A toy company wants a wheeled scout robot for children from eight years up. The child drives it from a phone over WiFi, sees through a camera in its face, and plays tag with the 38 kHz infrared light that the company's other battle toys already use. It must look like an armoured fighter with a helmeted head and guns, and it must be able to raise its face to look over toys on the floor.

Play is indoors, on boards and carpet. Children pick the robot up by whatever sticks out, push its head by hand and drive it into furniture. The company buys in the pieces and assembles them on its own benches with hand screwdrivers; its service desk swaps worn parts. The battery must come out for charging.

| Target or limit | Value |
|---|---|
| Yearly volume | 30,000 |
| Room in the carton, face lowered | 320 × 270 × 235 mm |
| Mass with battery | 1,150 g at most |
| Supply; average draw in play | 7.4 V; 8 W |
| Play on one charge | 0.8 h at least |
| Top speed | 0.5 m/s at least |
| Turning | on the spot, at a tyre friction of 0.8 |
| Ground clearance | 15 mm at least, for door sills |
| Rise of the camera | 30 mm at least, tilting by 12° at most |
| Knock on one wheel | 100 N |
| Carried by any part that sticks out | own weight, no damage |
| Head forced by hand | drive undamaged |
| Radio link lost | wheels braked within 0.5 s |
| Toy safety | EN 71-1, EN IEC 62115 |
| Cost ex works | 40 dollars at most |

---

**What play asks of the wheels**

I work with 1.3 kg, or 13 N, because my first sum of the pieces comes out above the mass target. Turning on the spot is the hardest drive case, since every tyre scrubs sideways. With wheelbase and track nearly equal, each side needs about 13 N × 0.8 × 0.35 × 51 mm = 0.19 N m.

| Layout | Result |
|---|---|
| Steered front wheels | cannot turn on the spot; tyres need about 20 mm more room each side at 30° of lock |
| One driven axle, the other free | scrub asks µW × 187/2, the driven pair gives µW × 180/4: it stalls |
| A motor in each of four wheels | turns, but adds two 75 g motors and their drivers |
| One motor a side, geared to both wheels | turns, with two motors |

The cost aim and the mass settle it: one motor a side. The tyres are 102 mm across, and the hull's floor lies 24 mm up.

**Two closed gear units**

Each side has a 385-size brushed motor and three stages, 11:40, 12:42 and 12:42, or 44.5:1. Three 25-tooth idlers run from the centre gear to each axle gear. Their centres add up to 93.6 mm, which sets the 187 mm wheelbase.

- Torque: 0.008 N m × 44.5 × 0.95⁷ = 0.25 N m rated, against 0.19. Without the second 12:42 stage it would be about 0.07.
- Speed: 9,500 rpm × 7.4/12 ÷ 44.5 = 132 rpm, or 0.70 m/s free.
- Teeth: at the current limit the last 12-tooth pinion carries about 30 N; 30/(6 × 0.8 × 0.25) = 25 MPa, modest for acetal.
- Axle: the wheel's middle overhangs the outer bush by 27 mm. A 100 N knock from below or ahead gives the 4.9 mm shank 2,700 N mm/11.6 mm³ = 230 MPa, where a 3 mm shank would see about 1,000 MPa. From the side, at the tread, the same knock gives 100 N × 51 mm = 5,100 N mm, or 440 MPa, and may bend an axle of soft steel. So it is quenched and tempered to class 8.8, which yields at 640 MPa; this adds a heat treatment.
- Bearings: the knock from below loads the 5 × 5 mm outer bush with 220 N, or 9 MPa. The bearing noses sit in the tub's wall, and a tongue over each passes the load to the upper shell.

**Raising the face without losing the horizon**

| Neck | At 30 mm of rise |
|---|---|
| Single hinge at the rear | tilts about 19°; the limit is 12° |
| Vertical slide, 30 mm guide | at a friction of 0.2 it jams under a push more than 30/(2 × 0.2) = 75 mm off centre; the guns sit 88 mm out |
| Four-bar link | rises almost level |

I take the four-bar: a pair of 60 mm cranks behind, a 64 mm link ahead. Over 78° of crank the lens rises about 33 mm and tilts up just under 10°.

**A neck that children may force**

The head weighs about 177 g by estimate. At the start its lever is 51 mm, so it asks 1.74 N × 51 mm = 0.09 N m. A 130-size motor with a worm gives 40 × 3.5 × 3.5 = 490:1 and 0.14 N m rated. The worm's 4.8° lead lies below the friction angle of 5.7° at 0.1, so the head stays up without power.

A worm cannot be driven back, so a forced head would break teeth. A sprung dog with 45° ramps therefore couples the last gear to the 5 mm shaft. It slips at 45 N × 6.65 mm × tan 50.7° = 0.36 N m, four times the head's need. A cam works a microswitch at each end of travel. Just beyond, the lowered head rests on the gearbox walls, and the raised cranks land on two lugs.

**Shells, guns and face**

The hull is a tub with two upper shells. Armour, fenders and side boxes are separate, so each releases from its own mould and can be replaced alone. Each gun pod slides on a keyed root and is held by one screw. The infrared lamp sits in a tube in the helmet's crest; the hit receiver stands in a dark dome above the roof, where level shots reach it while the face is lowered. With the face raised, the crest's front end stands about 4 mm above it and hides it from ahead; if tag with the company's other 38 kHz toys, still to be tested, fails there, receiver and dome must stand higher.

| Pieces | Material | Process, and what it asks |
|---|---|---|
| Hull, armour, head, pods, rims, neck link, clamps | ABS, mostly 1.5 mm | injection moulded; draft, slides for side detail; silver pieces painted |
| Gear cases | ABS, 1.2 mm | injection moulded; lipped joint keeps grease in |
| Gears, clutch dog, cam, cranks | acetal | injection moulded; gears gated beside the hub, clear of thrust faces |
| Tyres | TPE, 1.1 mm | injection moulded hollow, stripped off a core |
| Lenses, receiver dome | PC | injection moulded |
| Stub axles | steel 23MnB4 | cold headed, knurled, tapped, quenched and tempered, plated |
| Crank shaft | steel 11SMnPb30 | turned, flatted, cross-drilled, plated |
| Worm, pinions | brass C360 | turned; pinions hobbed |
| Clutch spring | stainless steel 304 | coiled |
| Boards; battery pad | FR4; foam | reflow soldered; die cut |

At 30,000 a year moulds pay for the shells and gears. To spread their cost, the first and second gears are the same in both wheel drives and the neck.

**Pack, boards and leads**

A two-cell 1.5 Ah pack holds 11.1 Wh, or 1.4 h at 8 W. It lies low in the floor behind a door with a captive M3 screw in a brass insert, and is charged outside. The main board drives three motors through current-limited bridges, which also brake them. If all three are held at their limits, 3.5 A flows without end through the one power transistor that the slide switch works. An ordinary type runs hot there, a fire risk in a child's toy, so I take one of 15 mΩ at most when warm: 3.5² × 0.015 = 0.18 W, or about 18 K of warming at 100 K/W. That is to be measured on the first board, before release. A video board in the head serves camera, WiFi, the head's lamps and infrared.

One eight-core harness, 3.2 mm thick, joins them. It runs free behind the neck link and parallel to it, so the lift asks only 4 mm more length; a loop in the hull holds 40 mm spare. The nose strip and infrared lamp have 1.5 mm pitch plugs that fit no other socket on their boards.

**From the bench to the service desk**

Drive units and neck gearbox are built and closed first, then screwed into the tub. The rear shell goes on, then link, cranks and the finished head. The hull's front stays open until the harness is clamped and plugged. The nose, side boxes, pods, wheels, fenders and battery follow. Most screws are 2.6 mm thread-forming, 8 or 10 mm long. Hand screwdrivers do not do it all: gears, worm, bushes and pins are pressed, lenses glued and leads soldered. Will the company do this itself, or buy those pieces ready joined? A wheel comes off with one M3 screw; a rear one needs its fender's two screws out first.

**Check against the brief**

Six matters hold up the release: the mass, the camera's rise, the rims' hubs, the head's base, the plugs that can be swapped and the fenders' inside corners that are still sharp. The model that follows has no cure for them yet.

| Target | Verdict |
|---|---|
| Carton | met: 289 × 245 × 212 mm |
| 1,150 g | missed by estimate: about 1.3 kg, to be weighed; some 150 g must come out, first by thinner shell walls, though not in the head's base, which already yields at about 30 N on a pod; their strength in carrying and drops must then be worked out. If they cannot give it all, will the buyer take the rest? |
| 7.4 V; 8 W | voltage met; average draw to be tested |
| 0.8 h | 1.4 h if the draw holds at 8 W; to be tested |
| 0.5 m/s | 0.70 m/s free; loaded speed to be tested |
| Turn on the spot | met by calculation: 0.25 N m against 0.19 |
| 15 mm clearance | met: 22 mm, under the power switch's lever |
| Rise and tilt | tilt met: just under 10°; rise not shown: 33 mm is the rise over all 78°, but the switches trip 4 to 7° before each end, and a head that stops 7° short of both rises only about 28 mm. Braking takes up to 4°, so a later trip would run the head onto its rest: the motor must instead creep on by about 3° after the trip, or cranks and link must grow |
| 100 N on a wheel | to be tested; a sideways knock at the tread asks 440 MPa of the axle, which yields at 640. The rim's ABS hub takes the same 5,100 N mm and is still to be worked out |
| Carrying | to be tested, first by one pod |
| Forced head | clutch slips at 0.36 N m; to be tested |
| Lost link | set to 0.4 s in firmware; to be tested |
| Toy safety | to be tested |
| 40 dollars | not costed; two wheel motors and the shared gears serve it |

Weak spots, all still open:

- With the head raised, a pod pressed down gives by an estimated 20 mm at 30 N, where the head's base begins to yield. The base needs more ribs or a thicker wall, to be worked out.
- The fenders' inside corners need watching in drop tests, as a crack there leaves edges that cut. The two in the plate's lower edge are therefore rounded, to 10 and 4 mm. Those between the walls are still sharp and must be rounded too, at the risk of sink marks in the painted face; how large a radius that face bears is to be worked out. Also still sharp, and to be rounded, are the two in each fender where the narrow flanges at its front and rear widen into the full walls.
- The speaker's plug also fits a headlamp socket within its reach, the three motors' plugs are alike, and so are the two limit switches', so the bench must check them until each has a socket of its own pitch or number of ways.

design.py (build123d, millimetres) builds the pieces and their assembly, and ends with product, the parts list, where each made piece names the folder of its shop programs. Its other words: bodies: what moves as one, the first standing still; joins: how the copies of a body hold; joints: a tree, each at 0 in the pose drawn; loops: pins that close a linkage; couples: gears, screws, belts and cables; followers: pushed along until they touch; rolls: how it runs on the floor; springs: their two ends; cables: drawn only; order: each copy with the way it comes from, and how far; show: about six seconds of the product at work; along: threaded on before the wire is fixed; yearly: how many are made in a year; spec: the ratings, loads, sizes and flows of such a product; drives: what moves each axis. Part 1 of 4:

FILE: design.py
"""App-controlled scout robot: four skid-steered wheels, and a camera head with two gun pods on a four-bar neck."""

import cmath
import math
from functools import cache

from build123d import *


# x is forward, y left. Outlines are lists of corners; a third number is that corner's radius.
PLAN, SIDE, FRONT = Plane.XY, Plane.XZ, Plane.YZ  # SIDE looks from the right: its heights are -y

# Mouldings and their screws
WALL = 1.5
DRAFT = 1
PIN_DRAFT = 0.6  # on bosses, ribs and wells
RIB = 1.2
PILOT_D, CLEAR_D, BOSS_D, WELL_D = 2.08, 2.9, 5.2, 6.2  # for 2.6 mm thread-forming screws
SOCKET = 1.2  # depth to which a boss is piloted in its tower or collar

# Wheels
AXLE_X, AXLE_Z = 93.6, 51
WHEEL_Y = 90.2  # half the track
TYRE_R, TYRE_W, TYRE_WALL = 51, 46, 1.1
TREAD_BLOCKS, TREAD_DEPTH, CROWN_DROP = 12, 3.4, 2.4  # the crown falls so far to each shoulder
GROOVE, GROOVE_W, GROOVE_FLARE = [(0, 13.5), (-7.6, 8)], 5.2, 16  # half of its zigzag, along and across the tread
GROOVE_AT = 180 / TREAD_BLOCKS  # a block's middle lies on x
BLOCK_R, BLOCK_PROUD = 39.5, 0.9  # the blocks run down the sidewall to that radius
LUG_SIZE, LUG_H, LUG_ANGLES = (7, 4.6), 1.7, (1.4, 11)  # from a groove
POCKET_R, POCKET_SIZE, POCKET_DEPTH = 34.4, (3.4, 9), 0.8  # in the sidewall, one under each block
BEAD_R, BEAD_Z, BEAD_GRIP, FLANGE_R = 27, 21.5, 0.25, 29.4
INNER_BEAD_R, BEAD_W = 40, 10  # the inboard opening lets the tyre off its core
HEX_AF, HEX_L = 7, 8  # wheel drive
HEX_END = 94  # outer end of the axle
HUB_RIBS = 14

# Hull
FLOOR_Z, SEAM_Z, CREASE_Z = 24, 62, 94
HULL_Y, NOSE_X, TAIL_X = 63, 124, -144
NOTCH_X, NOTCH_Y = 108, 36  # the recess between the two gear pontoons
TAIL = [(TAIL_X, 30, 6), (-127, 65), (130, 65)]  # half of the plan
LEDGE = [(112, 84), (95, 84, 20), (75, 91.5, 60), (50, 96, 100), (25, 97.5)]
DECK_X, DECK_Y, DECK_Z = 29, 38, 116
BUTTRESS_Y, BUTTRESS_Z = 45, 119
VENT_Z, VENT_XS, VENT_L = 121, (17, 21.3, 25.6), 16
HOUSING_Z, SHOULDER_Z, SHOULDER_Y, CHEEK_Z = 97, 122, 28, 113
HULL_SCREWS = [(x, s * y, z) for x, y, z in ((7.4, 33, 94), (56, 32, 74)) for s in (-1, 1)]  # x, y, tower's top
HOUSING_SCREWS = [(x, s * y, z) for x, y, z in ((-7.4, 34, 98), (-117, 32, 74)) for s in (-1, 1)]
RIDGE_Y0, RIDGE_Y1, RIDGE_Z = 16.2, 38, 136
RIDGE_TOP = [(122.5, 64), (120, 82), (109.5, 98.5), (100.5, 100.7), (99.5, 103), (50, RIDGE_Z)]
RIDGE_CAP = 3.4
RIDGE_SCREWS = [(71, 27, 99), (101, 26, 84)]  # x, y, seat
RING_AT, RING_R = (48, 98.5), 13.2
HEADLAMP, HEADLAMP_STEM = (122.4, 26.2, 74), 4  # its seat
PANEL_TOP, PANEL_FOOT = (48, 131), (113, 88)  # the nose panel's slope
PANEL_SCREWS = [(42, 0, 108), (101.4, 0, 84)]
CHANNEL, STRIP_X, STRIP_L, STRIP_W = 1.8, 75, 42, 4.4
REAR_DOME, REAR_DOME_Z = [(0, -143), (19.6, -143, 18.5), (19.6, -102.6, 19.4), (0, -102.6)], 94  # radius and x, about an axis at that height
DOME_SCREWS = [(-131, 0), (-116, 0)]
BOX_Y, BOX_RIB, BOX_CHANNEL_DEPTH = 93.6, 1.9, 2.8  # face of its ribs, their height, and the channel between their two bands
BOX_OUTLINE = [(-32.7, 40), (26.3, 40), (27.6, 75.9), (15.6, 81.3), (-25, 81.3), (-32.7, 74)]
BOX_CAP = [(-33.6, 67.5), (28.4, 67.5), (28.9, 76.7), (15.9, 82.7), (-25.5, 82.7), (-33.6, 75)]
BOX_STEP = [(-36, -90.2), (-25.5, -90.2), (15.8, -77.2), (31, -72)]  # where the cap ends, in plan
BOX_CHANNEL = [(-40, 66.2), (-0.2, 67.8), (3.4, 61.2), (14.2, 61.2), (32, 81.5), (40, 81.5), (40, 53), (4.2, 53), (0.6, 58.2), (-40, 58.2)]
BOX_RIBS, UPPER_RIB, LOWER_RIB = 5, (-26, 10.35, 6.4), (-28.6, 12.8, 5, 9.2)  # first place, pitch and width; the lower ones widen upward
BOX_PAD, BOX_PAD_Y = [(25.9, 46.5), (28.1, 46.5), (29.2, 70.5), (26.6, 70.5)], 85  # on its front
BOX_RECESS, BOX_RECESS_D, BOX_RECESS_DEPTH = (8, -81), 13.6, 1.4
BOX_LUGS, BOX_LUG_Y, BOX_LUG_Z = (-18, 14), 71, 41.7
FENDER_Y0, FENDER_Y1, FENDER_Z = 55, 121.6, 114
FENDER_TOP = [(-31.8, 36), (-35.6, 72.3), (-78.5, FENDER_Z), (-125, FENDER_Z), (-133.2, 104), (-134, 36)]
FENDER_EDGE = [(-140, 85.8), (-110.5, 82, 10), (-68, 52.4), (-58.5, 52, 4), (-53, 39), (-20, 38.5)]  # its inside corners are round, so that no crack starts there
FENDER_PANEL = [(-102, 97), (-73.3, 96.3), (-41, 65), (-38.8, 49), (-43, 40.7), (-50, 40.7), (-55.5, 52.6), (-102.6, 89.6)]
FENDER_SCREWS, FENDER_PILOT_Z, FENDER_RIB_AT = [(-119, 50.5), (-84, 50.5)], 87.5, 4.5  # a rib and its gusset stand at each side of a screw
FENDER_RIBS = [x + s * FENDER_RIB_AT for x, _ in FENDER_SCREWS for s in (-1, 1)]
FENDER_FOOT, FENDER_FOOT_T, FENDER_PEGS = (-127, -76, 40), 2.2, [(-110, 46), (-93, 46)]  # from, to, inner edge

# In the tub
BAY_X0, BAY_X1, BAY_Y, BAY_H = -102, -10, 20, 22.4  # ahead of the pack it holds the plug and the looped lead
SCOOP_X, SCOOP_W, SCOOP_Y = -52, 18, 32  # room for a finger at each side of the pack
DOOR_SCREW_X, DOOR_SINK, DOOR_RIB, DOOR_BOSS_D, HOOK_Y = -111, 2.2, 3, 9.6, 9
DOOR_SCREW_L, DOOR_THREAD_L, DOOR_NECK_D, DOOR_WASHER = 10, 3.5, 2.2, (2.3, 6, 0.5)  # the captive M3 screw, and the washer that keeps it on the door
INSERT_D, INSERT_L, INSERT_Z = 4, 4, 31  # its brass insert
BATTERY, BATTERY_X, BATTERY_PLAY = (70, 37, 19), -100.1, 0.4
BATTERY_PAD = (12, 30, 3)  # foam; the pack squeezes it by 30 %
SPEAKER_X, SPEAKER_Z, SPEAKER_SCREW_Y, SPEAKER_POST = 65, 26.6, 19.5, 6
SPEAKER_D, SPEAKER_H, SPEAKER_RIM, SPEAKER_TAB = 28, 5, 1.1, 8.9
MAIN_AT, MAIN_SIZE, BOARD_T = (21, 0, 34), (57, 52), 1.6
MAIN_SCREWS, MAIN_PEGS = [(-24.5, 22), (24.5, -22)], [(-24.5, -22), (24.5, 22)]
MAIN_HOLES = sorted(MAIN_SCREWS + MAIN_PEGS)
SWITCH_AT, SWITCH_PITCH, SWITCH_HOLE, SWITCH_TRAVEL = (-7, -21.5), 4.7, 1.6, 4  # on the main board
POWER_SWITCH = (12.7, 6.9, 8)
MAIN_SOCKETS = {"battery": (-17.3, 0), "right": (-11.5, 21.3), "neck": (-11.5, 13), "left": (-11.5, 4.7), "lower limit": (-22.5, 10.2), "upper limit": (-22.5, 15.2),
                "harness": (6, -9.5), "strip": (2.5, -15.5), "right lamp": (9, -15.5), "left lamp": (16, -15.5), "speaker": (24, -15.5)}  # none lies under a motor
ZH_PITCH = 1.5  # JST ZH plugs on the nose strip and the infrared emitter, each the only one of its series on its board
XT30, XT30_PITCH, XT30_TABS, XT30_HOLES = (9, 9.9, 5.2), 5, (-10, 5.5), (1.9, 1)  # battery socket: body, poles, its solder tabs from the poles, their holes
XT30_MOUTH, XT30_NOSE, XT30_GRIP, XT30_CUPS = -13.1, 5.5, 7, 3.3  # its mouth from the poles; the lengths of the plug
HARNESS_D, CLAMP_GRIP, CLAMP_REACH, HULL_CLAMP = 3.2, 0.3, 5.1, (32, -35.8, 40)  # a clamp's squeeze, from its screw to the harness, and its post in the tub

# Gears as (module, teeth, profile shift)
MOTOR_PINION, FIRST_WHEEL = (0.5, 11, 0.3), (0.5, 40, 0)
FIRST_PINION, SECOND_WHEEL = (0.6, 12, 0.3), (0.6, 42, 0)
SECOND_PINION, MAIN_WHEEL, IDLER = (0.8, 12, 0.3), (0.8, 42, 0), (0.8, 25, 0)
PRESSURE_ANGLE, THINNING = 20, 0.09  # of each tooth, in modules
GEAR_PIN_D, GEAR_PIN_L, GEAR_BORE, HUB_D, WEB = 2, 18, 2.15, 5.2, 1.4
FIRST_W, SECOND_W, MAIN_W, GEAR_GAP, END_PLAY = 3, 3.6, 6, 0.5, 0.15
PINION_L, PINION_BORE, WORM_BORE = 5, 2.25, 2
AXLE_HUB_D, CLUTCH_HUB_D = 8.2, 8.8
PIN_GATE_AT = 0.7  # from the side of a gear's hub out to its gate

# Motors: can, flats, length, end cap, boss, its height, shaft's length, tabs' length, shaft
DRIVE_MOTOR = (27.7, None, 37.8, 5.5, 10, 2, 12, 5, 2.3)  # 385 size
NECK_MOTOR = (20.1, 15.1, 25, 5, 6.1, 1.6, 9, 3, 2)  # 130 size
MOTOR_KNURL, MOTOR_SCREW_AT, MOTOR_THREAD = 0.02, 8, 3  # the 385 has two M2.5 threads in its face

# Drive cases: along, up from the axles, out from the robot's middle
CASE_WALL, LIP, GUSSET_AT = 1.2, 0.7, 4
CASE_IN, CASE_SPLIT, CASE_OUT, CASE_R = 39.5, 50, 60, 19.8
HUMP = (-46, 15.3, 37.1)  # over the reduction gears: from, to, top
FIRST_AT = 42.6  # inner face of the first wheel
DRIVE_SCREWS = [(-75, 15.2), (75, 15.2), (-75, -15.2), (75, -15.2), (20, -15.2)]
DRIVE_FEET, DRIVE_FOOT_Y, DRIVE_FOOT_Z = (-72, 72), 34.5, 32.5
INNER_BUSH, OUTER_BUSH, OUTER_BUSH_AT, NOSE_D = (3, 6, 4), (5, 9, 5), 61, 13  # bore, outside and length; the nose lies in the tub's wall
KNURL_D, AXLE_TIP, AXLE_PLAY, AXLE_CLIP = 4.5, 37.6, 0.1, (2.3, 6)
AXLE_D, AXLE_GROOVE_D = OUTER_BUSH[0] - AXLE_PLAY, 2.33
CLIP_T, AXLE_THREAD, AXLE_HOLE = 0.6, 6.2, 7.4
CRADLE_H, MOTOR_PAD = 9, 1.7  # the collar round the motor, and the wall under its screws

# Neck
CHIN_PIN = (8.5, 134)
LINK_PIN, CRANK_AXIS, CRANK_PIN = (-48, 103), (-81, 104), (-30, 135)  # nearly a parallelogram: the head rises 34 mm and looks up 10 degrees
CRANK_TRAVEL, OVERRUN = 78, 3  # from one limit switch to the other, and on to the upper stop
STOP_LUG = [(15.4, 0), (19.4, 0), (18.2, 3), (14.2, 4.6)]  # the upper stop, on the gearbox's rim: along the crank, and behind its back
REST_GAP = 0.3  # the air under the lowered head's rest
LINK_Y, LINK_T, EYE_R, CRANK_DEPTH = 15.3, 3.2, 4, 7.2
CRANK_LUG_Y, KEEL_Y = 6.4, 12.8
LUG_Y = 26  # inner face of the chin lugs
SHOULDER_D, SHOULDER_L, PIVOT_THREAD = 4, 3.8, 8  # of the pivot screws

# Neck gearbox
NECK_Y, NECK_HUMP_R, NECK_BOTTOM, NECK_TAIL = 15, 20.3, 48.6, -141
NECK_FEET, NECK_FOOT_Z, NECK_GUSSETS = [(-92, 24), (-129, 20)], 49, (42, 8)
NECK_SCREWS = [(-78, 63), (-63.5, 90), (-108.5, 85)]
NECK_LEAD_HOLE = (-83, 74)
NECK_FRONT, FAIRLEAD_Y = -59, 7  # the harness passes through the arm, between the case's front and the link's pivot
FIRST_BEARING = 210  # of the first gear from the second
WORM_D, WORM_L, WORM_HUB, WORM_THINNING = 6, 15, 6, 0.1  # pitch diameter, length, its plain part
WORM_START, WORM_REACH = 2.2, 13  # from the motor's face to the worm, and to its wheel's middle
SHAFT_D, SHAFT_FLATS, FLATS_FROM, SHAFT_END, SHAFT_CLIP = 5, 3.5, 15.2, 20.8, (3.2, 7)
CLUTCH_END, CRANK_END = 12.1, 19.3  # where the clips stand
CROSS_PIN_D, CROSS_PIN_L, CROSS_PIN_HOLE, DOG_PIN_AT, CAM_PIN_AT = 2, 16, 1.98, 1.6, -11.6  # dowels ISO 2338
DOG_R, DOG_T, DOG_DISC, DOG_TEETH, DOG_W, DOG_H, DOG_RAMP = 8, 6, 2, 8, 3.4, 1, 45  # ramps and slot run in the gears' silicone grease
DOG_RING = (5.6, 7.7)  # the teeth lie between these radii
SPRING_WIRE, SPRING_OD, SPRING_COILS, SPRING_FREE, SPRING_FITTED = 1.2, 9, 3.5, 12.4, 9.3  # 34 N as fitted, 45 N with the dog lifted
CAM_AT, CAM_R, CAM_GAP, CAM_RAMP, LOBE_FROM, CAM_W = -12.7, 7, 0.2, 37, 2.3, 5.3
LIMIT_BEARINGS = (287, 228)  # of the lower and the upper limit switch, from the crank's axis
LIMIT_SWITCH, LIMIT_TERMINALS, LIMIT_PAD = (13.3, 7, 5.3), (-5.08, 0, 5.08), 2.2  # long-stroke microswitch, D2HW size; its terminals from the plunger's end: COM, NO, NC
LIMIT_POST, LIMIT_PITCH, LIMIT_FOOT = (2.6, 1.5), 8.3, 4  # its two posts, and their height over its foot
LIMIT_PLUNGER, PLUNGER_D, LIMIT_FREE = -2.65, 1.7, 7.2
LIMIT_STROKE, LIMIT_PRESS = 2.1, 1.5  # it switches at 0.6 to 1; the cam presses it so far at the end of the range

# Head
HEAD_Z = 141  # underside
HELMET_PLAN = [(-115, 13.5, 4), (-73, 44.5, 60), (-7, 44.5, 38), (22.3, 22.5)]  # half
HELMET_DRAFT, FACE_LEAN = 1.5, 4
BASE_INSET, BASE_TOP = 2.9, 186  # the head base lies so far inside the helmet's plan at that height
HELMET_EDGE = [(30, 141.3), (-4, 144, 4), (-26, 159, 70), (-58, 171, 70), (-90.5, 171), (-95, 179.5, 14), (-120, 183.5)]
HELMET_ROOF = [  # x, then the height at 0, 20, 34 and 48 from the middle
    (-118, 195.5, 192, 182, 168), (-94, 198.5, 195.5, 186, 170), (-76, 200, 198, 192, 178), (-58, 200, 198.8, 195.3, 187),
    (-34, 197.5, 196.7, 194, 188), (-8, 192.5, 191.8, 189.7, 186), (8, 186.5, 185.5, 183, 179), (26, 178.5, 177.5, 175.5, 172)]
SPINE_Z = 205.5
CROWN_RECESS, CROWN_RECESS_D, CROWN_RECESS_Z = (-55.5, 0), 11, 204.8  # the round recess ahead of the dome, and its floor
BROW_FLUTES, FLUTE_L = [(2, 37, 178.7), (8, 32.5, 175.7), (14, 28, 173)], 6  # their round lower ends
EYE = [(-9, 174), (-4.2, 162.5), (8.5, 155.8), (26, 154), (26, 165.8)]
EYE_Y = 11  # its inner end
LENS_FROM, LENS_TO, LENS_TOP = (-14, 37.5), (15.9, 12.5), 177  # the line on which an eye socket stands
EYE_RIM = [(25, 26.3), (-18.4, 33.5), (-13.4, 19.3), (2, 12.4), (25, 10.7)]  # the socket's wall behind the opening: along that line, and up from the head's floor
LENS_AT, LENS_TILT, LENS_SEAT = (-4.8, 24.8), -16, 0.5  # the middle of the lens's outer end on the socket, and how deep it is let in
LENS_L, LENS_RS, LENS_BULGE, LENS_WALL = 18, (4.5, 5.6), 1.45, 1.2  # between the middles of its ends; their radii; its height, in radii
LENS_GATE_D, LENS_GATE_DEPTH = 2, 0.3  # the pocket in the seat for the vestige of the lens's gate
EYE_LAMP, EYE_GAP = (1.6, 22.8), 0.2  # the lamp board behind the socket, and the socket's air to the helmet
BEZEL_Z, BEZEL_R, BEZEL_H, BEZEL_HOLE = 149.5, 11.5, 1.4, 12
EMITTER_Z, EMITTER_X, EMITTER_HOLE = 194, 6.4, 7.6
RECEIVER_X, DOME_R, DOME_Z, RECEIVER_Z = -75, 4.3, 212, 194.5
SENSOR_Z, SENSOR_PITCH, SENSOR_HOLE = 201.8, 2, 0.8  # foot of the hit sensor, whose lens stands in the dome, 5 mm above the roof
HELMET_SCREWS = [(x, s * y, 174) for x, y in ((-24, 24), (-73, 25)) for s in (-1, 1)]
VIDEO_AT, VIDEO_SIZE = (-46, 0, 149.3), (56, 38)
VIDEO_HOLES = [(x, y) for x in (-8, 24) for y in (-15.5, 15.5)]
VIDEO_SOCKETS = {"camera": (23.2, 0), "harness": (16.5, 0), "emitter": (9.5, 7.3), "receiver": (9.5, -7), "right eye": (14, -15.5), "left eye": (14, 15.5),
                 "right pod": (2, -15.5), "left pod": (2, 15.5)}
RECEIVER_SIZE, RECEIVER_HOLES, RECEIVER_PADS = (22, 27), [(0, -10), (0, 10)], [(8.8, -2), (8.8, 0), (8.8, 2)]
CAMERA_X, CAMERA_BLOCK, CAMERA_SCREW_Y = 9, 12, 9.6
HARNESS_AT, HEAD_CLAMP = (-3.5, -6), (-14, -11.1, 163)  # where the harness enters the head, and its clamp's post
LAMP_SIZE, LAMP_PITCH, LAMP_STAND = (20, 10), 11.6, 5.5  # lamp boards
LAMP_PADS, LED_PITCH, LED_LEGS = [(8, -3.4), (5.6, -3.4)], 2.5, 4

# Pods, in a frame pitched with them: along, out from their middle, up
POD_AT, POD_PITCH = (-40, 88.5, 149.5), 4.5
POD_W, BRIM_W, POD_FLOOR, POD_FRONT = 22, 25, -22.5, 29
POD_ROWS = [(-68, 19, 37.6), (-53, 20, 36.4), (-38, 20.5, 34.2), (-23, 20.5, 31.2), (-8, 20.5, 26.8), (7, 19.8, 21.8), (22, 17, 15.5), (36, 9.5, 7.8)]  # along, half width, ridge
FIN_PANEL, FIN_BORDER = [(-66, 45), (-57.4, 36), (-37.3, 17.2), (-14, 18, 60), (1.4, 23.4), (3, 45)], [(-72, 45), (-38.5, 14.6), (-12, 15.6, 60), (6, 22.6), (8, 45)]
POD_SEAM, CHIN_SEAM_Z = [(-46, 9.3), (-18.6, 10.3), (-16.6, 12.9), (1.9, 12.4), (4.3, 10.2), (16.6, 9.7), (36, 11.6)], -19.2
BARREL_Z, BARREL_D, BARREL_END = -9.2, 8.4, 37.6
POD_SCREWS = [(-17, -14), (8, -14), (-27, 19)]
BRACKET_Y0, BRACKET_Y1 = 40.7, 48
POD_LEAD_X = -40.8  # where its leads enter the head
BRACKET_SCREWS = [(-26.5, 151.5), (-46, 158)]
ROOT_AT, ROOT_SIZE, ROOT_L, ROOT_SCREW = (-42, 147.5), (16, 8), 16, (-36.8, 55)  # the pod's keyed root
POD_SOCKET, POD_SOCKET_AT = (4.4, 3.3, 7.5), (-44.1, 147.5)  # in the root's tip, for the plug of the pod's lead


def tan(degrees):
    return math.tan(math.radians(degrees))


def polar(r, degrees, about=(0, 0)):
    return about[0] + r * math.cos(math.radians(degrees)), about[1] + r * math.sin(math.radians(degrees))


def bearing(a, b):
    return math.degrees(math.atan2(b[1] - a[1], b[0] - a[0]))


def both(half):
    """An outline from its half, mirrored about its first axis."""
    return [*half, *[(p[0], -p[1], *p[2:]) for p in half[::-1] if p[1]]]


def across(half):
    """An outline from its half, mirrored about its second axis."""
    return [*half, *[(-p[0], *p[1:]) for p in half[::-1] if p[0]]]


def span(u0, u1, v0, v1, r=0):
    return [(u0, v0, r), (u1, v0, r), (u1, v1, r), (u0, v1, r)]


def around(at, long, wide, r=0):
    return span(at[0] - long / 2, at[0] + long / 2, at[1] - wide / 2, at[1] + wide / 2, r)


def inset(corners, by):
    """The outline with its edges moved inward, all alike or each by its own amount."""
    p = [complex(*c[:2]) for c in corners]
    by = by if isinstance(by, list) else [by] * len(p)
    way = math.copysign(1, sum((a.conjugate() * b).imag for a, b in zip(p, p[1:] + p[:1])))
    normals = [1j * way * (b - a) / abs(b - a) for a, b in zip(p, p[1:] + p[:1])]
    moved = []
    for k, c in enumerate(corners):
        m, n = normals[k - 1], normals[k]
        turn = (m.conjugate() * n).imag
        q = p[k] + 1j * (by[k] * m - by[k - 1] * n) / turn
        r = max(c[2] - math.copysign(1, turn * way) * by[k], 0.2) if len(c) > 2 and c[2] else 0
        moved.append((q.real, q.imag, r))
    return moved


def stroke(points, wide):
    """The outline of a line of that width through the points."""
    p = [complex(*c) for c in points]
    ways = [(b - a) / abs(b - a) for a, b in zip(p, p[1:])]
    mitres = [1j * wide * (a + b) / abs(a + b) ** 2 for a, b in zip(ways[:1] + ways, ways + ways[-1:])]
    return [(q.real, q.imag) for s in (1, -1) for q in [c - s * m for c, m in zip(p, mitres)][::s]]


def outline(corners, plane=PLAN, height=0):
    """The closed wire through the corners, with an arc at each that has a radius."""
    p = [complex(*c[:2]) for c in corners]
    runs = []
    for k, c in enumerate(corners):
        a, b = (q / abs(q) for q in (p[k - 1] - p[k], p[(k + 1) % len(p)] - p[k]))
        r, half = c[2] if len(c) > 2 else 0, abs(cmath.phase(a / b)) / 2
        run = [a * r / math.tan(half), (a + b) / abs(a + b) * (r / math.sin(half) - r), b * r / math.tan(half)] if r else [0]
        runs.append([plane.from_local_coords(((p[k] + q).real, (p[k] + q).imag, height)) for q in run])
    edges = []
    for run, after in zip(runs, runs[1:] + runs[:1]):
        edges += [Edge.make_three_point_arc(*run)] if len(run) > 1 else []
        edges.append(Edge.make_line(run[-1], after[0]))
    return Wire(edges)


def prism(corners, start, end, draft=0, plane=PLAN, wall=0):
    """A sketch extruded from one height to another, narrowing by its draft (one angle, or one for each edge)."""
    first = inset(corners, wall) if wall else corners
    if not draft:
        return Solid.extrude(Face(outline(first, plane, start)), plane.z_dir * (end - start))
    drafts = draft if isinstance(draft, list) else [draft] * len(corners)
    last = inset(first, [tan(d) * abs(end - start) for d in drafts])
    return Solid.make_loft([outline(first, plane, start), outline(last, plane, end)], ruled=True)


def peg(at, d, start, end, draft=0, plane=PLAN):
    """A round boss or hole of diameter d at its start, narrowing by its draft."""
    base = Plane(plane.from_local_coords((at[0], at[1], start)), x_dir=plane.x_dir, z_dir=plane.z_dir * math.copysign(1, end - start))
    long = abs(end - start)
    return Solid.make_cone(d / 2, d / 2 - tan(draft) * long, long, base) if draft else Solid.make_cylinder(d / 2, long, base)


def turned(corners, plane=PLAN):
    """A section of radii and heights, revolved about the plane's normal."""
    return Solid.revolve(Face(outline(corners, Plane(plane.origin, x_dir=plane.x_dir, z_dir=-plane.y_dir))), 360, Axis(plane.origin, plane.z_dir))


def profile(corners, wall=0, half=200, plane=SIDE):
    """An outline extruded right through the robot."""
    return prism(corners, -half, half, plane=plane, wall=wall)


def common(first, *others):
    for other in others:
        first = Part((first & other).solids())
    return first


def union(first, *others):
    return Part(Part(first.solids()).fuse(*others).solids())


def less(first, *others):
    return Part(Part(first.solids()).cut(*others).solids())


def pair(shape):
    return [shape, shape.mirror(SIDE)]


def boss(at, tip, root, plane=PLAN, d=BOSS_D):
    """A screw boss from its free end to beyond the wall that it stands on."""
    return peg(at, d, tip, root, -PIN_DRAFT, plane)


def pilot(at, mouth, end, plane=PLAN):
    """The cored hole in which a screw forms its thread."""
    return peg(at, PILOT_D, mouth, end, PIN_DRAFT, plane)


def well(at, mouth, floor, wall=0, plane=PLAN):
    """The hole down which a screw goes to its seat; with wall, the tower round it."""
    return peg(at, WELL_D + 2 * wall, floor + math.copysign(wall, floor - mouth), mouth, -PIN_DRAFT, plane)


def tower(at, mouth, top, plane=PLAN):
    """A tower that pilots a boss whose end lies at top."""
    return peg(at, WELL_D + 2 * RIB, top + math.copysign(SOCKET, top - mouth), mouth, -PIN_DRAFT, plane)


def tower_holes(at, mouth, top, plane=PLAN):
    """The well, the screw's hole and the boss's socket in such a tower."""
    way = math.copysign(1, top - mouth)
    return [well(at, mouth, top - way * WALL, 0, plane), peg(at, CLEAR_D, top - way * 2 * WALL, top + way, 0, plane),
            peg(at, BOSS_D + 0.2, top, top + way * 2 * SOCKET, -8, plane)]


def collar(at, level):
    """A ring on a deck that pilots a boss which stands there."""
    return less(peg(at, BOSS_D + 0.6 + 2 * RIB, level - 0.5, level + SOCKET, 3), peg(at, BOSS_D + 0.2, level, level + 2 * SOCKET, -8), peg(at, CLEAR_D, level - 1, level))


def clamp_saddle(post, floor):
    """Beside a clamp's post, on its left: the harness lies on it along x."""
    x, y, top = post
    return prism(span(x - RIB / 2, x + RIB / 2, y + 1.8, y + CLAMP_REACH + 3.4), top, floor, -PIN_DRAFT)


def fork(x, inner, end, width=CLEAR_D):
    """A slot for a screw at (x, inner) that is open toward end, so that a side mould can form it."""
    way = math.copysign(width / 2, end - inner)
    return [(x - width / 2, inner - way, width / 2 - 0.1), (x + width / 2, inner - way, width / 2 - 0.1), (x + width / 2 + 0.15, end), (x - width / 2 - 0.15, end)]


# ---------------------------------------------------------------- hull
# Each shell has a form: its outside, or with a wall the room that is left inside.


def notch(wall, start, end):
    return prism(span(NOTCH_X, 140, -NOTCH_Y, NOTCH_Y), start, end, -DRAFT, wall=-wall)


@cache
def tub_form(wall=0):
    top, lean = SEAM_Z + 8, tan(DRAFT)
    side = [(NOSE_X + 8 * lean, top), (NOSE_X - 0.2, 50, 30), (121, 35, 6), (110, FLOOR_Z, 8), (-124, FLOOR_Z, 12), (TAIL_X - 3, 48), (TAIL_X - 4, top)]
    section = across([(HULL_Y + 8 * lean, top), (HULL_Y - (SEAM_Z - FLOOR_Z) * lean, FLOOR_Z, 3.5)])
    body = common(prism(both(TAIL), SEAM_Z + bool(wall), FLOOR_Z - 1, DRAFT, wall=wall), profile(side, wall), profile(section, wall, plane=FRONT))
    belly = profile([(NOTCH_X + 0.2, top), (NOTCH_X - 0.2, 56), (84, FLOOR_Z - 4), (140, FLOOR_Z - 4), (140, top)], -wall)
    return less(body, common(belly, prism(span(70, 150, -NOTCH_Y, NOTCH_Y), SEAM_Z + 2, FLOOR_Z - 2, -DRAFT, wall=-wall)))


def battery_bay(wall=0):
    plans = [span(BAY_X0, BAY_X1, -BAY_Y, BAY_Y, 2), around((SCOOP_X, 0), SCOOP_W, 2 * SCOOP_Y, 7)]
    return union(*[prism(plan, FLOOR_Z + BAY_H + wall, FLOOR_Z - 1, -DRAFT, wall=-wall) for plan in plans])


def bay_window():
    """For the door's hook and the battery's socket."""
    return prism(span(BAY_X1 - 1, BAY_X1 + 4, -HOOK_Y - 0.3, HOOK_Y + 0.3), FLOOR_Z + WALL, FLOOR_Z + BAY_H + 4, [-DRAFT, -DRAFT, -DRAFT, -DRAFT])


def axle_slot(x, z, play=0):
    """Its outline round a bearing nose at (x, z), up to the seam."""
    r, top = NOSE_D / 2 + play, z + SEAM_Z - AXLE_Z
    return [(x - r, z - r, r - 0.1), (x + r, z - r, r - 0.1), (x + r + 0.4, top + 2 * play), (x - r - 0.4, top + 2 * play)]


def axle_slots(reach=HULL_Y + 2):
    return [s for x in (-AXLE_X, AXLE_X) for s in pair(prism(axle_slot(x, AXLE_Z, 0.2), HULL_Y - 4, reach, plane=SIDE))]


def nose_vents(reach=NOSE_X + 1):
    return [prism(around((y, z), 11, 1.4), NOSE_X - 3, reach, -DRAFT, FRONT) for y in (-48, 48) for z in (54.5, 57.5)]


def tub_posts():
    """Where screws go down into the tub: x, y, top."""
    return [*[(x, s * DRIVE_FOOT_Y, DRIVE_FOOT_Z) for x in DRIVE_FEET for s in (-1, 1)],
            *[(x, s * y, NECK_FOOT_Z) for x, y in NECK_FEET for s in (-1, 1)],
            *[(MAIN_AT[0] + x, y, MAIN_AT[2]) for x, y in MAIN_SCREWS],
            *[(SPEAKER_X, s * SPEAKER_SCREW_Y, SPEAKER_Z + SPEAKER_POST) for s in (-1, 1)], HULL_CLAMP]


def door_seat(wall=0):
    """The recesses for the door's boss and its screw's washer, and the hole for the insert; with wall, the boss round them."""
    at, sink, top = (DOOR_SCREW_X, 0), FLOOR_Z + DOOR_SINK, INSERT_Z + INSERT_L + 1.5
    steps = [peg(at, DOOR_BOSS_D + 0.6 + 2 * wall, sink + wall, FLOOR_Z - 1, -3), peg(at, DOOR_WASHER[1] + 0.6 + 2 * wall, sink + DOOR_WASHER[2] + 0.1 + wall, sink, -3)]
    holes = [peg(at, INSERT_D + 3.2 * wall, top + wall, sink, -PIN_DRAFT)] if wall else [peg(at, INSERT_D + 0.3, INSERT_Z, sink, -DRAFT), peg(at, INSERT_D, top, INSERT_Z)]
    return union(*steps, *holes)


def make_tub():
    floor, towers = FLOOR_Z + WALL, HULL_SCREWS + HOUSING_SCREWS
    lugs = [(x, s * BOX_LUG_Y) for x in BOX_LUGS for s in (-1, 1)]
    with BuildPart() as tub:
        add(tub_form())
        add(tub_form(WALL), mode=Mode.SUBTRACT)
        inside = [battery_bay(WALL), *[tower(p, FLOOR_Z, p[2]) for p in towers], *[boss(p, p[2], FLOOR_Z) for p in tub_posts()], door_seat(RIB), clamp_saddle(HULL_CLAMP, FLOOR_Z)]
        add(common(union(*inside), union(tub_form(WALL / 2), prism(span(-135, 80, -45, 45), SEAM_Z - 5, 110))))
        add(turned([(SPEAKER_D / 2 - 2, floor - 0.5), (SPEAKER_D / 2 - 2, SPEAKER_Z), (SPEAKER_D / 2 + 0.15, SPEAKER_Z), (SPEAKER_D / 2 + 0.3, SPEAKER_Z + 1.8),
                    (SPEAKER_D / 2 + 1.4, SPEAKER_Z + 1.8), (SPEAKER_D / 2 + 1.5, floor - 0.5)], PLAN.shift_origin((SPEAKER_X, 0, 0))))  # speaker seat
        board_peg = [(0, floor - 0.5), (2.1, floor - 0.5), (2, MAIN_AT[2]), (1.25, MAIN_AT[2]), (1.25, MAIN_AT[2] + BOARD_T), (0.8, MAIN_AT[2] + BOARD_T + 0.7), (0, MAIN_AT[2] + BOARD_T + 0.7)]
        add([turned(board_peg, PLAN.shift_origin((MAIN_AT[0] + x, y, 0))) for x, y in MAIN_PEGS])
        switch = around((MAIN_AT[0] + SWITCH_AT[0], SWITCH_AT[1]), POWER_SWITCH[0] + 0.4, POWER_SWITCH[1] + 0.4)
        add(less(prism(switch, floor - 0.5, floor + 2.6, DRAFT, wall=-WALL), prism(switch, floor, floor + 3, -3)))  # it takes a finger's push off the switch's pins
        add([boss(p, BOX_LUG_Z, SEAM_Z) for p in lugs])  # lugs for the side boxes
        add([s for x in BOX_LUGS for s in pair(prism(span(x - 0.8, x + 0.8, HULL_Y - 1.2, BOX_LUG_Y - 1.5), SEAM_Z, BOX_LUG_Z + 1, PIN_DRAFT))])
        end, side = BATTERY_X + BATTERY[0], BATTERY[1] / 2 + BATTERY_PLAY
        ribs = [span(end, end + WALL, 10, BAY_Y + 1), *[span(x - 0.7, x + 0.7, side, BAY_Y + 1) for x in (BATTERY_X + 12, end - 6)]]  # they hold the pack
        stops = [s for rib in ribs for s in pair(prism(rib, FLOOR_Z + BAY_H + 1, FLOOR_Z + 6, PIN_DRAFT))]
        add([less(battery_bay(), *stops), bay_window(), door_seat(), *axle_slots(), *nose_vents()], mode=Mode.SUBTRACT)
        add([h for p in towers for h in tower_holes(p, FLOOR_Z - 1, p[2])], mode=Mode.SUBTRACT)
        add([pilot(p, p[2], max(floor - 0.3, p[2] - 21, FLOOR_Z - p[0] - 120)) for p in tub_posts()], mode=Mode.SUBTRACT)
        add([pilot(p, BOX_LUG_Z, SEAM_Z - WALL) for p in lugs], mode=Mode.SUBTRACT)
        with BuildSketch(PLAN.offset(FLOOR_Z)):  # speaker grille and switch slot
            with Locations((SPEAKER_X, 0)):
                Circle(1.4)
                for r, count in ((4.8, 6), (9.6, 12)):
                    with PolarLocations(r, count):
                        Circle(1.4)
            with Locations((MAIN_AT[0] + SWITCH_AT[0], SWITCH_AT[1])):
                RectangleRounded(9.4, 4, 0.5)
        extrude(amount=WALL, mode=Mode.SUBTRACT)
    return tub.part


def upper_section(wall):
    """The hull's width above the seam: nearly upright to the crease, then leaning in."""
    return profile(across([(HULL_Y + 8 * tan(DRAFT), SEAM_Z - 8), (HULL_Y - (CREASE_Z - SEAM_Z) * tan(DRAFT), CREASE_Z), (55, 130)]), wall, plane=FRONT)


def hull_half(way):
    """All above the seam that lies ahead of the joint between upper hull and housing (1), or behind it (-1)."""
    return profile([(way * 0.05, SEAM_Z), (way * 200, SEAM_Z), (way * 200, 150), (way * (0.05 + (150 - SEAM_Z) * tan(PIN_DRAFT)), 150)])


@cache
def upper_hull_form(wall=0):
    low = SEAM_Z - 6
    ledge = profile([(-9, low), (NOSE_X + 6 * tan(DRAFT), low), (NOSE_X - 0.1, 67), *LEDGE, (-9, 97.6)], wall)
    step = profile([(-9, low), (26, low), (25, 97), (16.5, DECK_Z), (-9, DECK_Z)], wall)
    buttress = common(profile([(5.5, 80), (26.5, 80), (25.5, 97), (15, BUTTRESS_Z), (6.3, BUTTRESS_Z)], wall), profile([(BUTTRESS_Y - 3, 80), (70, 80), (70, 125), (BUTTRESS_Y + 1, 125)], wall, plane=FRONT))
    deck = prism(span(-9, DECK_X + 0.2, -DECK_Y, DECK_Y), 85, DECK_Z - wall, DRAFT, wall=wall)
    vent = prism(span(12.5, DECK_X - 0.3, -19, 19), DECK_Z - 6, VENT_Z - wall, [8, DRAFT, 8, 8], wall=wall)
    seats = [well((x, s * y), 80, z - WALL, WALL - wall) for x, y, z in (RIDGE_SCREWS[0], PANEL_SCREWS[0]) for s in ((-1, 1) if y else (1,))]
    body = common(union(ledge, step, *pair(buttress), deck, vent, *seats), upper_section(wall))
    return less(body, notch(wall, SEAM_Z - 7, 100))


def make_upper_hull():
    with BuildPart() as hull:
        add(common(upper_hull_form(), hull_half(1)))
        add(pair(prism([(29.4, HULL_Y - 1), (34.8, HULL_Y - 1), (34.8, HULL_Y + 0.6), (29.4, HULL_Y + 0.6)], SEAM_Z, 74.5, [0, 10, 1, 0.6])))  # wedges beside the side boxes
        lines = [less(prism(span(x0, x1, 50, 70), low, 125, -PIN_DRAFT), upper_section(0.35)) for x0, x1, low in ((1.8, 5.4, 70), (31.2, 31.7, 75.5))]  # seams
        louvres = [prism(span(NOSE_X - 3.6 - 2.8 * k, NOSE_X + 2, 41, 57), 71 + 4 * k, 80 + 4 * k, -DRAFT) for k in range(3)]
        add([s for cut in lines + louvres for s in pair(cut)], mode=Mode.SUBTRACT)
        add(less(upper_hull_form(WALL), *[boss(p, p[2], 120) for p in HULL_SCREWS]), mode=Mode.SUBTRACT)
        add([pilot(p, p[2], p[2] + 19) for p in HULL_SCREWS], mode=Mode.SUBTRACT)
        seats = [(x, s * y, z) for x, y, z in RIDGE_SCREWS + PANEL_SCREWS for s in ((-1, 1) if y else (1,))]
        add([collar(p, p[2]) for p in seats])
        add([peg(p, CLEAR_D, p[2] - 3, p[2] + 1) for p in seats], mode=Mode.SUBTRACT)
        windows = [span(56, 94, -11, 11, 3), *[around((x, y), long, 12, 3) for x, long in ((86, 13), (41, 16)) for y in (-27, 27)]]  # under the armour, for the lamps' plugs
        add([prism(window, 99, 80, DRAFT) for window in windows], mode=Mode.SUBTRACT)
        with BuildSketch(PLAN.offset(DECK_Z - 3)):  # vents
            with Locations(*[(x, 0) for x in VENT_XS], (5.5, 0)):
                Rectangle(2.2, VENT_L)
            with Locations((3.2, -25), (3.2, 25)):
                Rectangle(2.2, 8)
            with Locations((20.5, -30), (20.5, 30)):
                with GridLocations(5.4, 4.6, 2, 2):
                    Circle(1)
        extrude(amount=10, mode=Mode.SUBTRACT)
    return hull.part


def under_armour():
    """The hull under the ridges and the nose panel, run out to all sides."""
    return profile([(-200, 0), (300, 0), (300, 64), (NOTCH_X + 0.7, 64), (NOTCH_X + 0.2, 84), *LEDGE[1:], (-200, 97.5)])


def ridge_face():
    """The right ridge's outer face."""
    return Plane((0, -RIDGE_Y1 - 64 * tan(DRAFT), 0), x_dir=(1, 0, 0), z_dir=(0, -1, tan(DRAFT)))


@cache
def ridge_form(wall=0):
    nose = NOTCH_Y - 0.3
    plan = prism([(DECK_X - 0.4, -RIDGE_Y0), (130, -RIDGE_Y0), (130, -nose), (106, -nose), (101, -RIDGE_Y1), (DECK_X - 0.4, -RIDGE_Y1)], 64 - bool(wall), 145, DRAFT, wall=wall)
    side = [(20, 55), (123.7, 55), *RIDGE_TOP[1:], (20, RIDGE_Z)]
    slope = [(10, 50), (179, 50), RIDGE_TOP[-1], (10, RIDGE_Z)]
    bevels = [prism(slope, y, y + way * 14, [0, 45, 45, 0], SIDE, wall * 1.4 - 8) for y, way in ((RIDGE_Y1 - 11.2, 1), (RIDGE_Y0 + 11.2, -1))]
    body = common(plan, profile(side, wall), union(*bevels, prism(slope, RIDGE_Y0 + 11.2, RIDGE_Y1 - 11.2, plane=SIDE, wall=wall * 1.4 - 8)))
    cap_top = [(20, 90), (128, 90), (50.8, RIDGE_Z + RIDGE_CAP + 0.6), (20, RIDGE_Z + RIDGE_CAP)]
    cap = common(prism([(30.6, -18), (58, -18), (98.5, -21.3), (98.5, -32.2), (58, -36.2), (30.6, -36.2)], 99, 142, [3, 3, 8, 3, 3, 2], wall=wall), profile(cap_top, wall))
    return union(body, cap)


def headlamp_hole(reach=HEADLAMP[0] + 2):
    return peg((-HEADLAMP[1], HEADLAMP[2]), 7, HEADLAMP[0] - 4, reach, 0, FRONT)


@cache
def make_right_ridge():
    face = ridge_face()
    recess = [(34, 86), (34.3, 110), (39.2, 119.5), (60.3, 111.3), (66, 110), (79.6, 95.7), (92, 93.8), (97.5, 100), (99.5, 97.5), (90, 80)]
    with BuildPart() as ridge:
        add(ridge_form())
        add(prism(recess, -0.5, 1, -30, face), mode=Mode.SUBTRACT)
        add(turned([(RING_R, -0.8), (RING_R - 0.4, 0.3), (RING_R - 1.7, 0.3), (RING_R - 2.1, -0.8)], face.shift_origin(face.from_local_coords(RING_AT))))
        add(peg(RING_AT, 17, -0.8, 0.2, 25, face))
        add(prism([(44.6, 99), (51, 96.6), (51.6, 98.2), (45.2, 100.6)], -0.2, 0.6, 15, face))
        add(prism(stroke([(79.5, 90.8), (90.8, 89.4)], 1.6), -0.6, 0.2, 25, face))
        add(prism(stroke([(60, 111), (63.4, 104), (66.6, 94)], 0.9), -0.6, -0.15, 25, face))
        add(peg((106, -25), 2.4, 98.5, 100.1, 20))
        add(prism(around((-HEADLAMP[1], HEADLAMP[2]), 12, 14), HEADLAMP[0] - 2.6, HEADLAMP[0], 3, FRONT))
        add([less(ridge_form(WALL), *[boss((x, -y), z, 140) for x, y, z in RIDGE_SCREWS]), under_armour()], mode=Mode.SUBTRACT)
        add([pilot((x, -y), z, z + deep) for (x, y, z), deep in zip(RIDGE_SCREWS, (20, 14))], mode=Mode.SUBTRACT)
        add(headlamp_hole(), mode=Mode.SUBTRACT)
    return ridge.part


def make_left_ridge():
    with BuildPart() as ridge:
        add(mirror(make_right_ridge(), SIDE, mode=Mode.PRIVATE))
    return ridge.part


def panel_face(depth=0):
    """The nose panel's slope, at the middle of the light strip."""
    slope = bearing(PANEL_TOP, PANEL_FOOT)
    along = polar(1, slope)
    return Plane((STRIP_X, 0, PANEL_TOP[1] + (STRIP_X - PANEL_TOP[0]) * tan(slope)), x_dir=(along[0], 0, along[1]), z_dir=(-along[1], 0, along[0])).offset(-depth)

@cache
def nose_panel_form(wall=0):
    y = RIDGE_Y0 - 0.1
    louvres = [(122, 64)] if wall else [p for k in range(5) for p in ((122.3 - 1.8 * k, 64 + 4.8 * k), (122.1 - 1.8 * k, 67.8 + 4.8 * k))]
    side = [(DECK_X + 0.1, 55), (122.6, 55), *louvres, PANEL_FOOT, PANEL_TOP, (40, PANEL_TOP[1]), (DECK_X + 1.3, VENT_Z)]
    body = common(prism(span(20, 130, -y, y), 64 - bool(wall), 140, PIN_DRAFT, wall=wall), profile(side, wall))
    arch = prism([(49.5, -7, 6.8), (49.5, 7, 6.8), (114, 11.5), (114, -11.5)], 80, 135, -DRAFT, wall=0.9 - wall)
    return less(body, common(arch, prism(span(-60, 60, -20, 20), -wall, 20, plane=panel_face(CHANNEL))))


def make_nose_panel():
    reach = (STRIP_L + 2.4) * math.cos(math.radians(bearing(PANEL_TOP, PANEL_FOOT)))
    with BuildPart() as panel:
        add(nose_panel_form())
        add([less(nose_panel_form(WALL), *[boss(p, p[2], 140) for p in PANEL_SCREWS]), under_armour()], mode=Mode.SUBTRACT)
        add([pilot(p, p[2], p[2] + deep) for p, deep in zip(PANEL_SCREWS, (20, 7.2))], mode=Mode.SUBTRACT)
        add(prism(around((STRIP_X - 1.4, 0), reach, STRIP_W + 0.4, 2), 95, 130), mode=Mode.SUBTRACT)
        add([peg((41, y), 2, -0.4, 0.2, -40, panel_face()) for y in (-13.4, 13.4)], mode=Mode.SUBTRACT)
    return panel.part


def lamp_post(base):
    """The boss behind a lens for its lamp board, with its pilot hole."""
    return boss((0, 0), base - LAMP_STAND, base + 0.2), pilot((0, 0), base - LAMP_STAND, base + 1.5)


def make_light_strip():
    """z = 0 lies against the underside of the nose panel."""
    post, hole = lamp_post(-RIB)
    with BuildPart() as strip:
        with BuildSketch():
            SlotOverall(STRIP_L + 5, STRIP_W + 4.6)
        extrude(amount=-RIB)
        with BuildSketch():
            SlotOverall(STRIP_L, STRIP_W)
        extrude(amount=WALL + 0.8, taper=8)
        add(post)
        add(hole, mode=Mode.SUBTRACT)
    return strip.part


def make_headlamp_lens():
    with BuildPart() as lens:
        with BuildSketch():
            RectangleRounded(11, 13, 1.2)
        extrude(amount=1.6, taper=20)
        add(turned([(0, 0), (3.45, 0), (3.4, -HEADLAMP_STEM), (0, -HEADLAMP_STEM)]))
        add(peg((0, 0), 3.06, 0.3, -HEADLAMP_STEM, -PIN_DRAFT), mode=Mode.SUBTRACT)  # takes a 3 mm lamp
    return lens.part


@cache
def housing_form(wall=0):
    low, high = SEAM_Z - bool(wall), 90
    body = prism(both(TAIL), low, HOUSING_Z - wall, DRAFT, wall=wall)
    shoulder = common(profile([(-50, high), (9, high), (9, SHOULDER_Z), (-31, SHOULDER_Z, 2.5)], wall), profile([(SHOULDER_Y - 0.6, high), (70, high), (70, 125), (SHOULDER_Y, 125)], wall, plane=FRONT))
    bridge = prism(span(-11, 9, -40, 40), high, DECK_Z - wall, 2, wall=wall)
    cheek = common(profile([(-99, high), (-52, high), (-54, CHEEK_Z, 9), (-91, CHEEK_Z, 2.5)], wall), prism(span(-110, -45, 25, 39), high, 115, 3, wall=wall))
    return common(union(body, *pair(shoulder), bridge, *pair(cheek)), upper_section(wall))


def make_centre_housing():
    posts = [(x, s * y) for x, y in FENDER_SCREWS for s in (-1, 1)]
    knee = profile(across([(HULL_Y, HOUSING_Z), (HULL_Y, HOUSING_Z - 19), (FENDER_FOOT[2], HOUSING_Z - 7), (FENDER_FOOT[2] - 6, HOUSING_Z - 0.5)]), plane=FRONT)
    knees = [k for x, _ in FENDER_SCREWS for k in pair(common(prism(span(x - RIB / 2, x + RIB / 2, FENDER_FOOT[2] - 1, HULL_Y), HOUSING_Z, SEAM_Z, PIN_DRAFT), knee))]  # under the fenders
    with BuildPart() as housing:
        add(common(housing_form(), hull_half(-1)))
        add(less(housing_form(WALL), *[boss(p, p[2], 125) for p in HOUSING_SCREWS], *[boss(p, FENDER_PILOT_Z, 125, d=6) for p in posts], *knees), mode=Mode.SUBTRACT)
        add([collar(p, HOUSING_Z) for p in DOME_SCREWS])
        add([peg((x, s * y), CLEAR_D - 0.1, HOUSING_Z, HOUSING_Z + FENDER_FOOT_T - 0.4, 5) for x, y in FENDER_PEGS for s in (-1, 1)])
        add([pilot(p, p[2], p[2] + 20) for p in HOUSING_SCREWS], mode=Mode.SUBTRACT)
        add([pilot(p, HOUSING_Z, FENDER_PILOT_Z) for p in posts], mode=Mode.SUBTRACT)
        with BuildSketch(PLAN.offset(HOUSING_Z)):  # the neck gearbox and the harness come through the deck
            with Locations((CRANK_AXIS[0] - NECK_HUMP_R - 0.7, 0)):
                RectangleRounded(62, 2 * NECK_Y + 1.2, 1, align=(Align.MIN, Align.CENTER))
            with Locations((CRANK_AXIS[0] + SHAFT_D / 2 + 0.8, 0)):
                RectangleRounded(17, 2 * SHAFT_END + 1.4, 1, align=(Align.MAX, Align.CENTER))
            with Locations(*DOME_SCREWS):
                Circle(CLEAR_D / 2)
            with Locations((-124, -11), (-124, 11)):  # under the dome
                RectangleRounded(22, 10, 3)
        extrude(amount=-WALL, mode=Mode.SUBTRACT)
        with BuildSketch(PLAN.offset(CHEEK_Z)):  # vents
            with Locations((-86, -32), (-86, 32)):
                Rectangle(3.2, 8)
        extrude(amount=-WALL, mode=Mode.SUBTRACT)
    return housing.part


def rear_dome_form(wall=0):
    return turned(inset(REAR_DOME, [wall] * 3 + [0]), Plane((0, 0, REAR_DOME_Z), x_dir=(0, 0, -1), z_dir=(1, 0, 0)))


def make_rear_dome():
    with BuildPart() as dome:
        add(rear_dome_form())
        add(less(rear_dome_form(WALL), *[boss(p, HOUSING_Z, 120) for p in DOME_SCREWS]), mode=Mode.SUBTRACT)
        split(bisect_by=PLAN.offset(HOUSING_Z))
        add([pilot(p, HOUSING_Z, HOUSING_Z + 13.4) for p in DOME_SCREWS], mode=Mode.SUBTRACT)
    return dome.part


def box_step(wall=0):
    """All that lies inboard of the bevelled step across the box's top."""
    corners = [*BOX_STEP, (BOX_STEP[-1][0], -50), (BOX_STEP[0][0], -50)]
    top = BOX_OUTLINE[3][1] - wall
    return union(prism(corners, 60, top, wall=wall), prism(corners, top, top + 3, [40, 40, 40, 0, 0, 0], wall=wall))


def box_relief(wall=0):
    """What is cut from the box's face: the stepped channel, which bevels the ribs' ends, and the grooves between the ribs."""
    (x0, pitch0, wide), (x1, pitch1, foot, head) = UPPER_RIB, LOWER_RIB
    upper = [span(x - wide / 2, x + wide / 2, 60.5, 84) for x in (x0 + k * pitch0 for k in range(BOX_RIBS))]
    lower = [[(x - foot / 2, 39), (x + foot / 2, 39), (x + head / 2, 60), (x - head / 2, 60)] for x in (x1 + k * pitch1 for k in range(BOX_RIBS))]
    floor, out = BOX_Y - BOX_RIB - wall, BOX_Y + 0.2
    grooves = less(prism(span(-38, 38, 36, 86), floor, out, plane=SIDE), *[prism(rib, floor, out, 6, SIDE, 0.8 * wall) for rib in upper + lower])
    return grooves, prism(BOX_CHANNEL, BOX_Y - BOX_CHANNEL_DEPTH - wall, out, [-42] * 4 + [0, 0] + [-30] * 3 + [0], SIDE, -0.5 * wall)


@cache
def side_box_form(wall=0):
    root = HULL_Y + 0.1 - bool(wall)
    cap = common(prism(BOX_CAP, root, BOX_Y - wall, PIN_DRAFT, SIDE, wall), box_step(wall))
    grooves, channel = box_relief(wall)
    return union(less(less(prism(BOX_OUTLINE, root, BOX_Y - wall, DRAFT, SIDE, wall), grooves), channel), cap)


def box_recess(reach=86):
    """The D in the box's top, which ends at the step."""
    return less(peg(BOX_RECESS, BOX_RECESS_D, BOX_OUTLINE[3][1] - BOX_RECESS_DEPTH - 0.3, reach, -DRAFT), box_step())


def under_box_recess():
    """The wall under it, run out to the box's face so that the core draws."""
    (x, y), top = BOX_RECESS, BOX_OUTLINE[3][1]
    block = prism(span(x - BOX_RECESS_D / 2 - 0.6, x + BOX_RECESS_D / 2 + 0.6, top - BOX_RECESS_DEPTH - WALL, top + 1), -y - BOX_RECESS_D / 2, BOX_Y, -DRAFT, SIDE)
    return less(block, prism([*BOX_STEP, (BOX_STEP[-1][0], -50), (BOX_STEP[0][0], -50)], 60, 90, wall=WALL - 0.2))


@cache
def make_right_side_box():
    with BuildPart() as box:
        add(side_box_form())
        add(prism(BOX_PAD, HULL_Y + 0.1, BOX_PAD_Y, DRAFT, SIDE))
        add(less(side_box_form(WALL), under_box_recess()), mode=Mode.SUBTRACT)
        add([box_recess(), *[prism(fork(x, -BOX_LUG_Y, -HULL_Y + 1), 39, 43) for x in BOX_LUGS]], mode=Mode.SUBTRACT)
    return box.part


def make_left_side_box():
    with BuildPart() as box:
        add(mirror(make_right_side_box(), SIDE, mode=Mode.PRIVATE))
    return box.part


def fender_face():
    return Plane((0, -FENDER_Y1, 36), x_dir=(1, 0, 0), z_dir=(0, -1, tan(PIN_DRAFT))).shift_origin((0, -FENDER_Y1 - 36 * tan(PIN_DRAFT), 0))


@cache
def fender_form(wall=0):
    plan = prism(span(-150, -20, -FENDER_Y1, -FENDER_Y0 + 0.7), 36, 125, PIN_DRAFT, wall=wall)
    side = [*FENDER_TOP[:5], (-134.1, 28), (-31, 28)][1:]
    bevel = prism(side, FENDER_Y1 - 13.2, FENDER_Y1 + 1, [45, 45, 45, 0, 0, 0], SIDE, 1.4 * wall - 10)
    body = common(plan, profile(side, wall), union(bevel, prism(side, 40, FENDER_Y1 - 13.2, plane=SIDE, wall=1.4 * wall - 10)))
    block = prism(span(-133.1, -92.5, -101, -FENDER_Y0 - 0.3), 103, 120.5 - wall, [30, 30, DRAFT, 6], wall=wall)
    return union(body, block)


def fender_clearing(reach=160):
    """What is cut from the fender's form: below its plate, and inboard of the flange along its front edge."""
    wheel = prism(span(-reach, reach, -112, reach), 0, 110, DRAFT)
    under_plate = profile([(-reach, FENDER_EDGE[0][1]), *FENDER_EDGE, (reach, FENDER_EDGE[-1][1]), (reach, 0), (-reach, 0)])
    return union(under_plate, common(wheel, profile([(-reach, 0), (-reach, HOUSING_Z), (-70.5, HOUSING_Z), (-69.8, 109), (reach, 109), (reach, 0)])))


@cache
def make_right_fender():
    face = fender_face()
    over_tyre = profile([(-50, HOUSING_Z), (-60, HOUSING_Z), (-68, 104), (-FENDER_Y1, 108), (-FENDER_Y1, 125), (-50, 125)], plane=FRONT)
    ribs = [common(prism(span(x - RIB / 2, x + RIB / 2, -FENDER_Y1 + 1, -FENDER_Y0), HOUSING_Z, 124, -PIN_DRAFT), over_tyre) for x in FENDER_RIBS]
    with BuildPart() as fender:
        add(fender_form())
        add([less(fender_form(WALL), *ribs), fender_clearing()], mode=Mode.SUBTRACT)
        back, front, inner = FENDER_FOOT
        add(prism(span(back, front, -FENDER_Y0 - 0.6, -inner, 1), HOUSING_Z, HOUSING_Z + FENDER_FOOT_T, 3))  # foot
        gusset = profile([(-FENDER_Y0 - 0.6, HOUSING_Z), (-inner - 0.5, HOUSING_Z), (-inner - 0.5, HOUSING_Z + 3), (-FENDER_Y0 - 0.6, FENDER_Z - 1)], plane=FRONT)
        add([common(prism(span(x - 0.9, x + 0.9, -FENDER_Y0 - 1, -inner), HOUSING_Z + 1, FENDER_Z, PIN_DRAFT), gusset) for x in FENDER_RIBS])
        add([peg((x, -y), CLEAR_D, HOUSING_Z, HOUSING_Z + FENDER_FOOT_T) for x, y in FENDER_SCREWS + FENDER_PEGS], mode=Mode.SUBTRACT)
        add(peg((-85.3, -80), 4, FENDER_Z - 3, FENDER_Z), mode=Mode.SUBTRACT)
        add(prism(FENDER_PANEL, -0.2, 0.9, 40, face))
        for z, x in ((76, -100.5), (71.2, -93.6), (66.4, -86.7), (61.6, -79.8)):  # louvre lines
            add(prism([(x, z), (x + 1.5, z - 1.1), (x + 16, z - 1.1), (x + 14.5, z)], -0.4, 0.5, -20, face), mode=Mode.SUBTRACT)
        add([peg((x, 101.5), 4.2, -0.5, 0.5, -25, face) for x in (-122.5, -82.8)], mode=Mode.SUBTRACT)
    return fender.part


def make_left_fender():
    with BuildPart() as fender:
        add(mirror(make_right_fender(), SIDE, mode=Mode.PRIVATE))
    return fender.part


def make_battery_door():
    end, lap, at, sink = BAY_X1 - 0.3, 2.5, (DOOR_SCREW_X, 0), FLOOR_Z + DOOR_SINK
    with BuildPart() as door:
        with BuildSketch(PLAN.offset(FLOOR_Z)):
            with Locations((end, 0)):
                RectangleRounded(end - BAY_X0 + lap, 2 * (BAY_Y + lap), 3, align=(Align.MAX, Align.CENTER))
            with Locations((SCOOP_X, 0)):
                RectangleRounded(SCOOP_W + 2 * lap, 2 * (SCOOP_Y + lap), 9)
            with Locations((DOOR_SCREW_X - 7, 0)):
                RectangleRounded(20, 20, 6, align=(Align.MIN, Align.CENTER))
        extrude(amount=-WALL)
        add(peg(at, DOOR_BOSS_D, sink, FLOOR_Z, -3))
        add([peg(at, 6.2, sink - WALL, FLOOR_Z - 2, -3), peg(at, 3.2, FLOOR_Z, sink)], mode=Mode.SUBTRACT)
        catch = FLOOR_Z + WALL + 0.1
        hook = [(end - 1.8, FLOOR_Z), (end, FLOOR_Z), (end, catch), (end + 2.2, catch), (end + 3, catch + 0.5), (end + 3, FLOOR_Z + 3), (end - 1.7, FLOOR_Z + 3)]
        add(profile(hook, half=HOOK_Y))
        add([prism(span(BAY_X0 + 3, end - 4, y - 0.6, y + 0.6), FLOOR_Z, FLOOR_Z + DOOR_RIB, 2) for y in (-9.3, 9.3)])  # the battery lies on them
    return door.part


def make_harness_clamp():
    """It presses the harness on a saddle; z = 0 lies on its post."""
    near, far, high = CLAMP_REACH - HARNESS_D / 2, CLAMP_REACH + HARNESS_D / 2, HARNESS_D - CLAMP_GRIP
    with BuildPart() as clamp:
        with BuildSketch():
            RectangleRounded(6, 2 * near - 1, 1)
            Circle(CLEAR_D / 2, mode=Mode.SUBTRACT)
        extrude(amount=WALL)
        add(prism(span(-3, 3, near - 1, far + RIB), 0, high + RIB, DRAFT))
        add(profile([(near - 0.1, -1), (far + 0.1, -1), (far, high, 1.4), (near, high, 1.4)], plane=FRONT), mode=Mode.SUBTRACT)
    return clamp.part
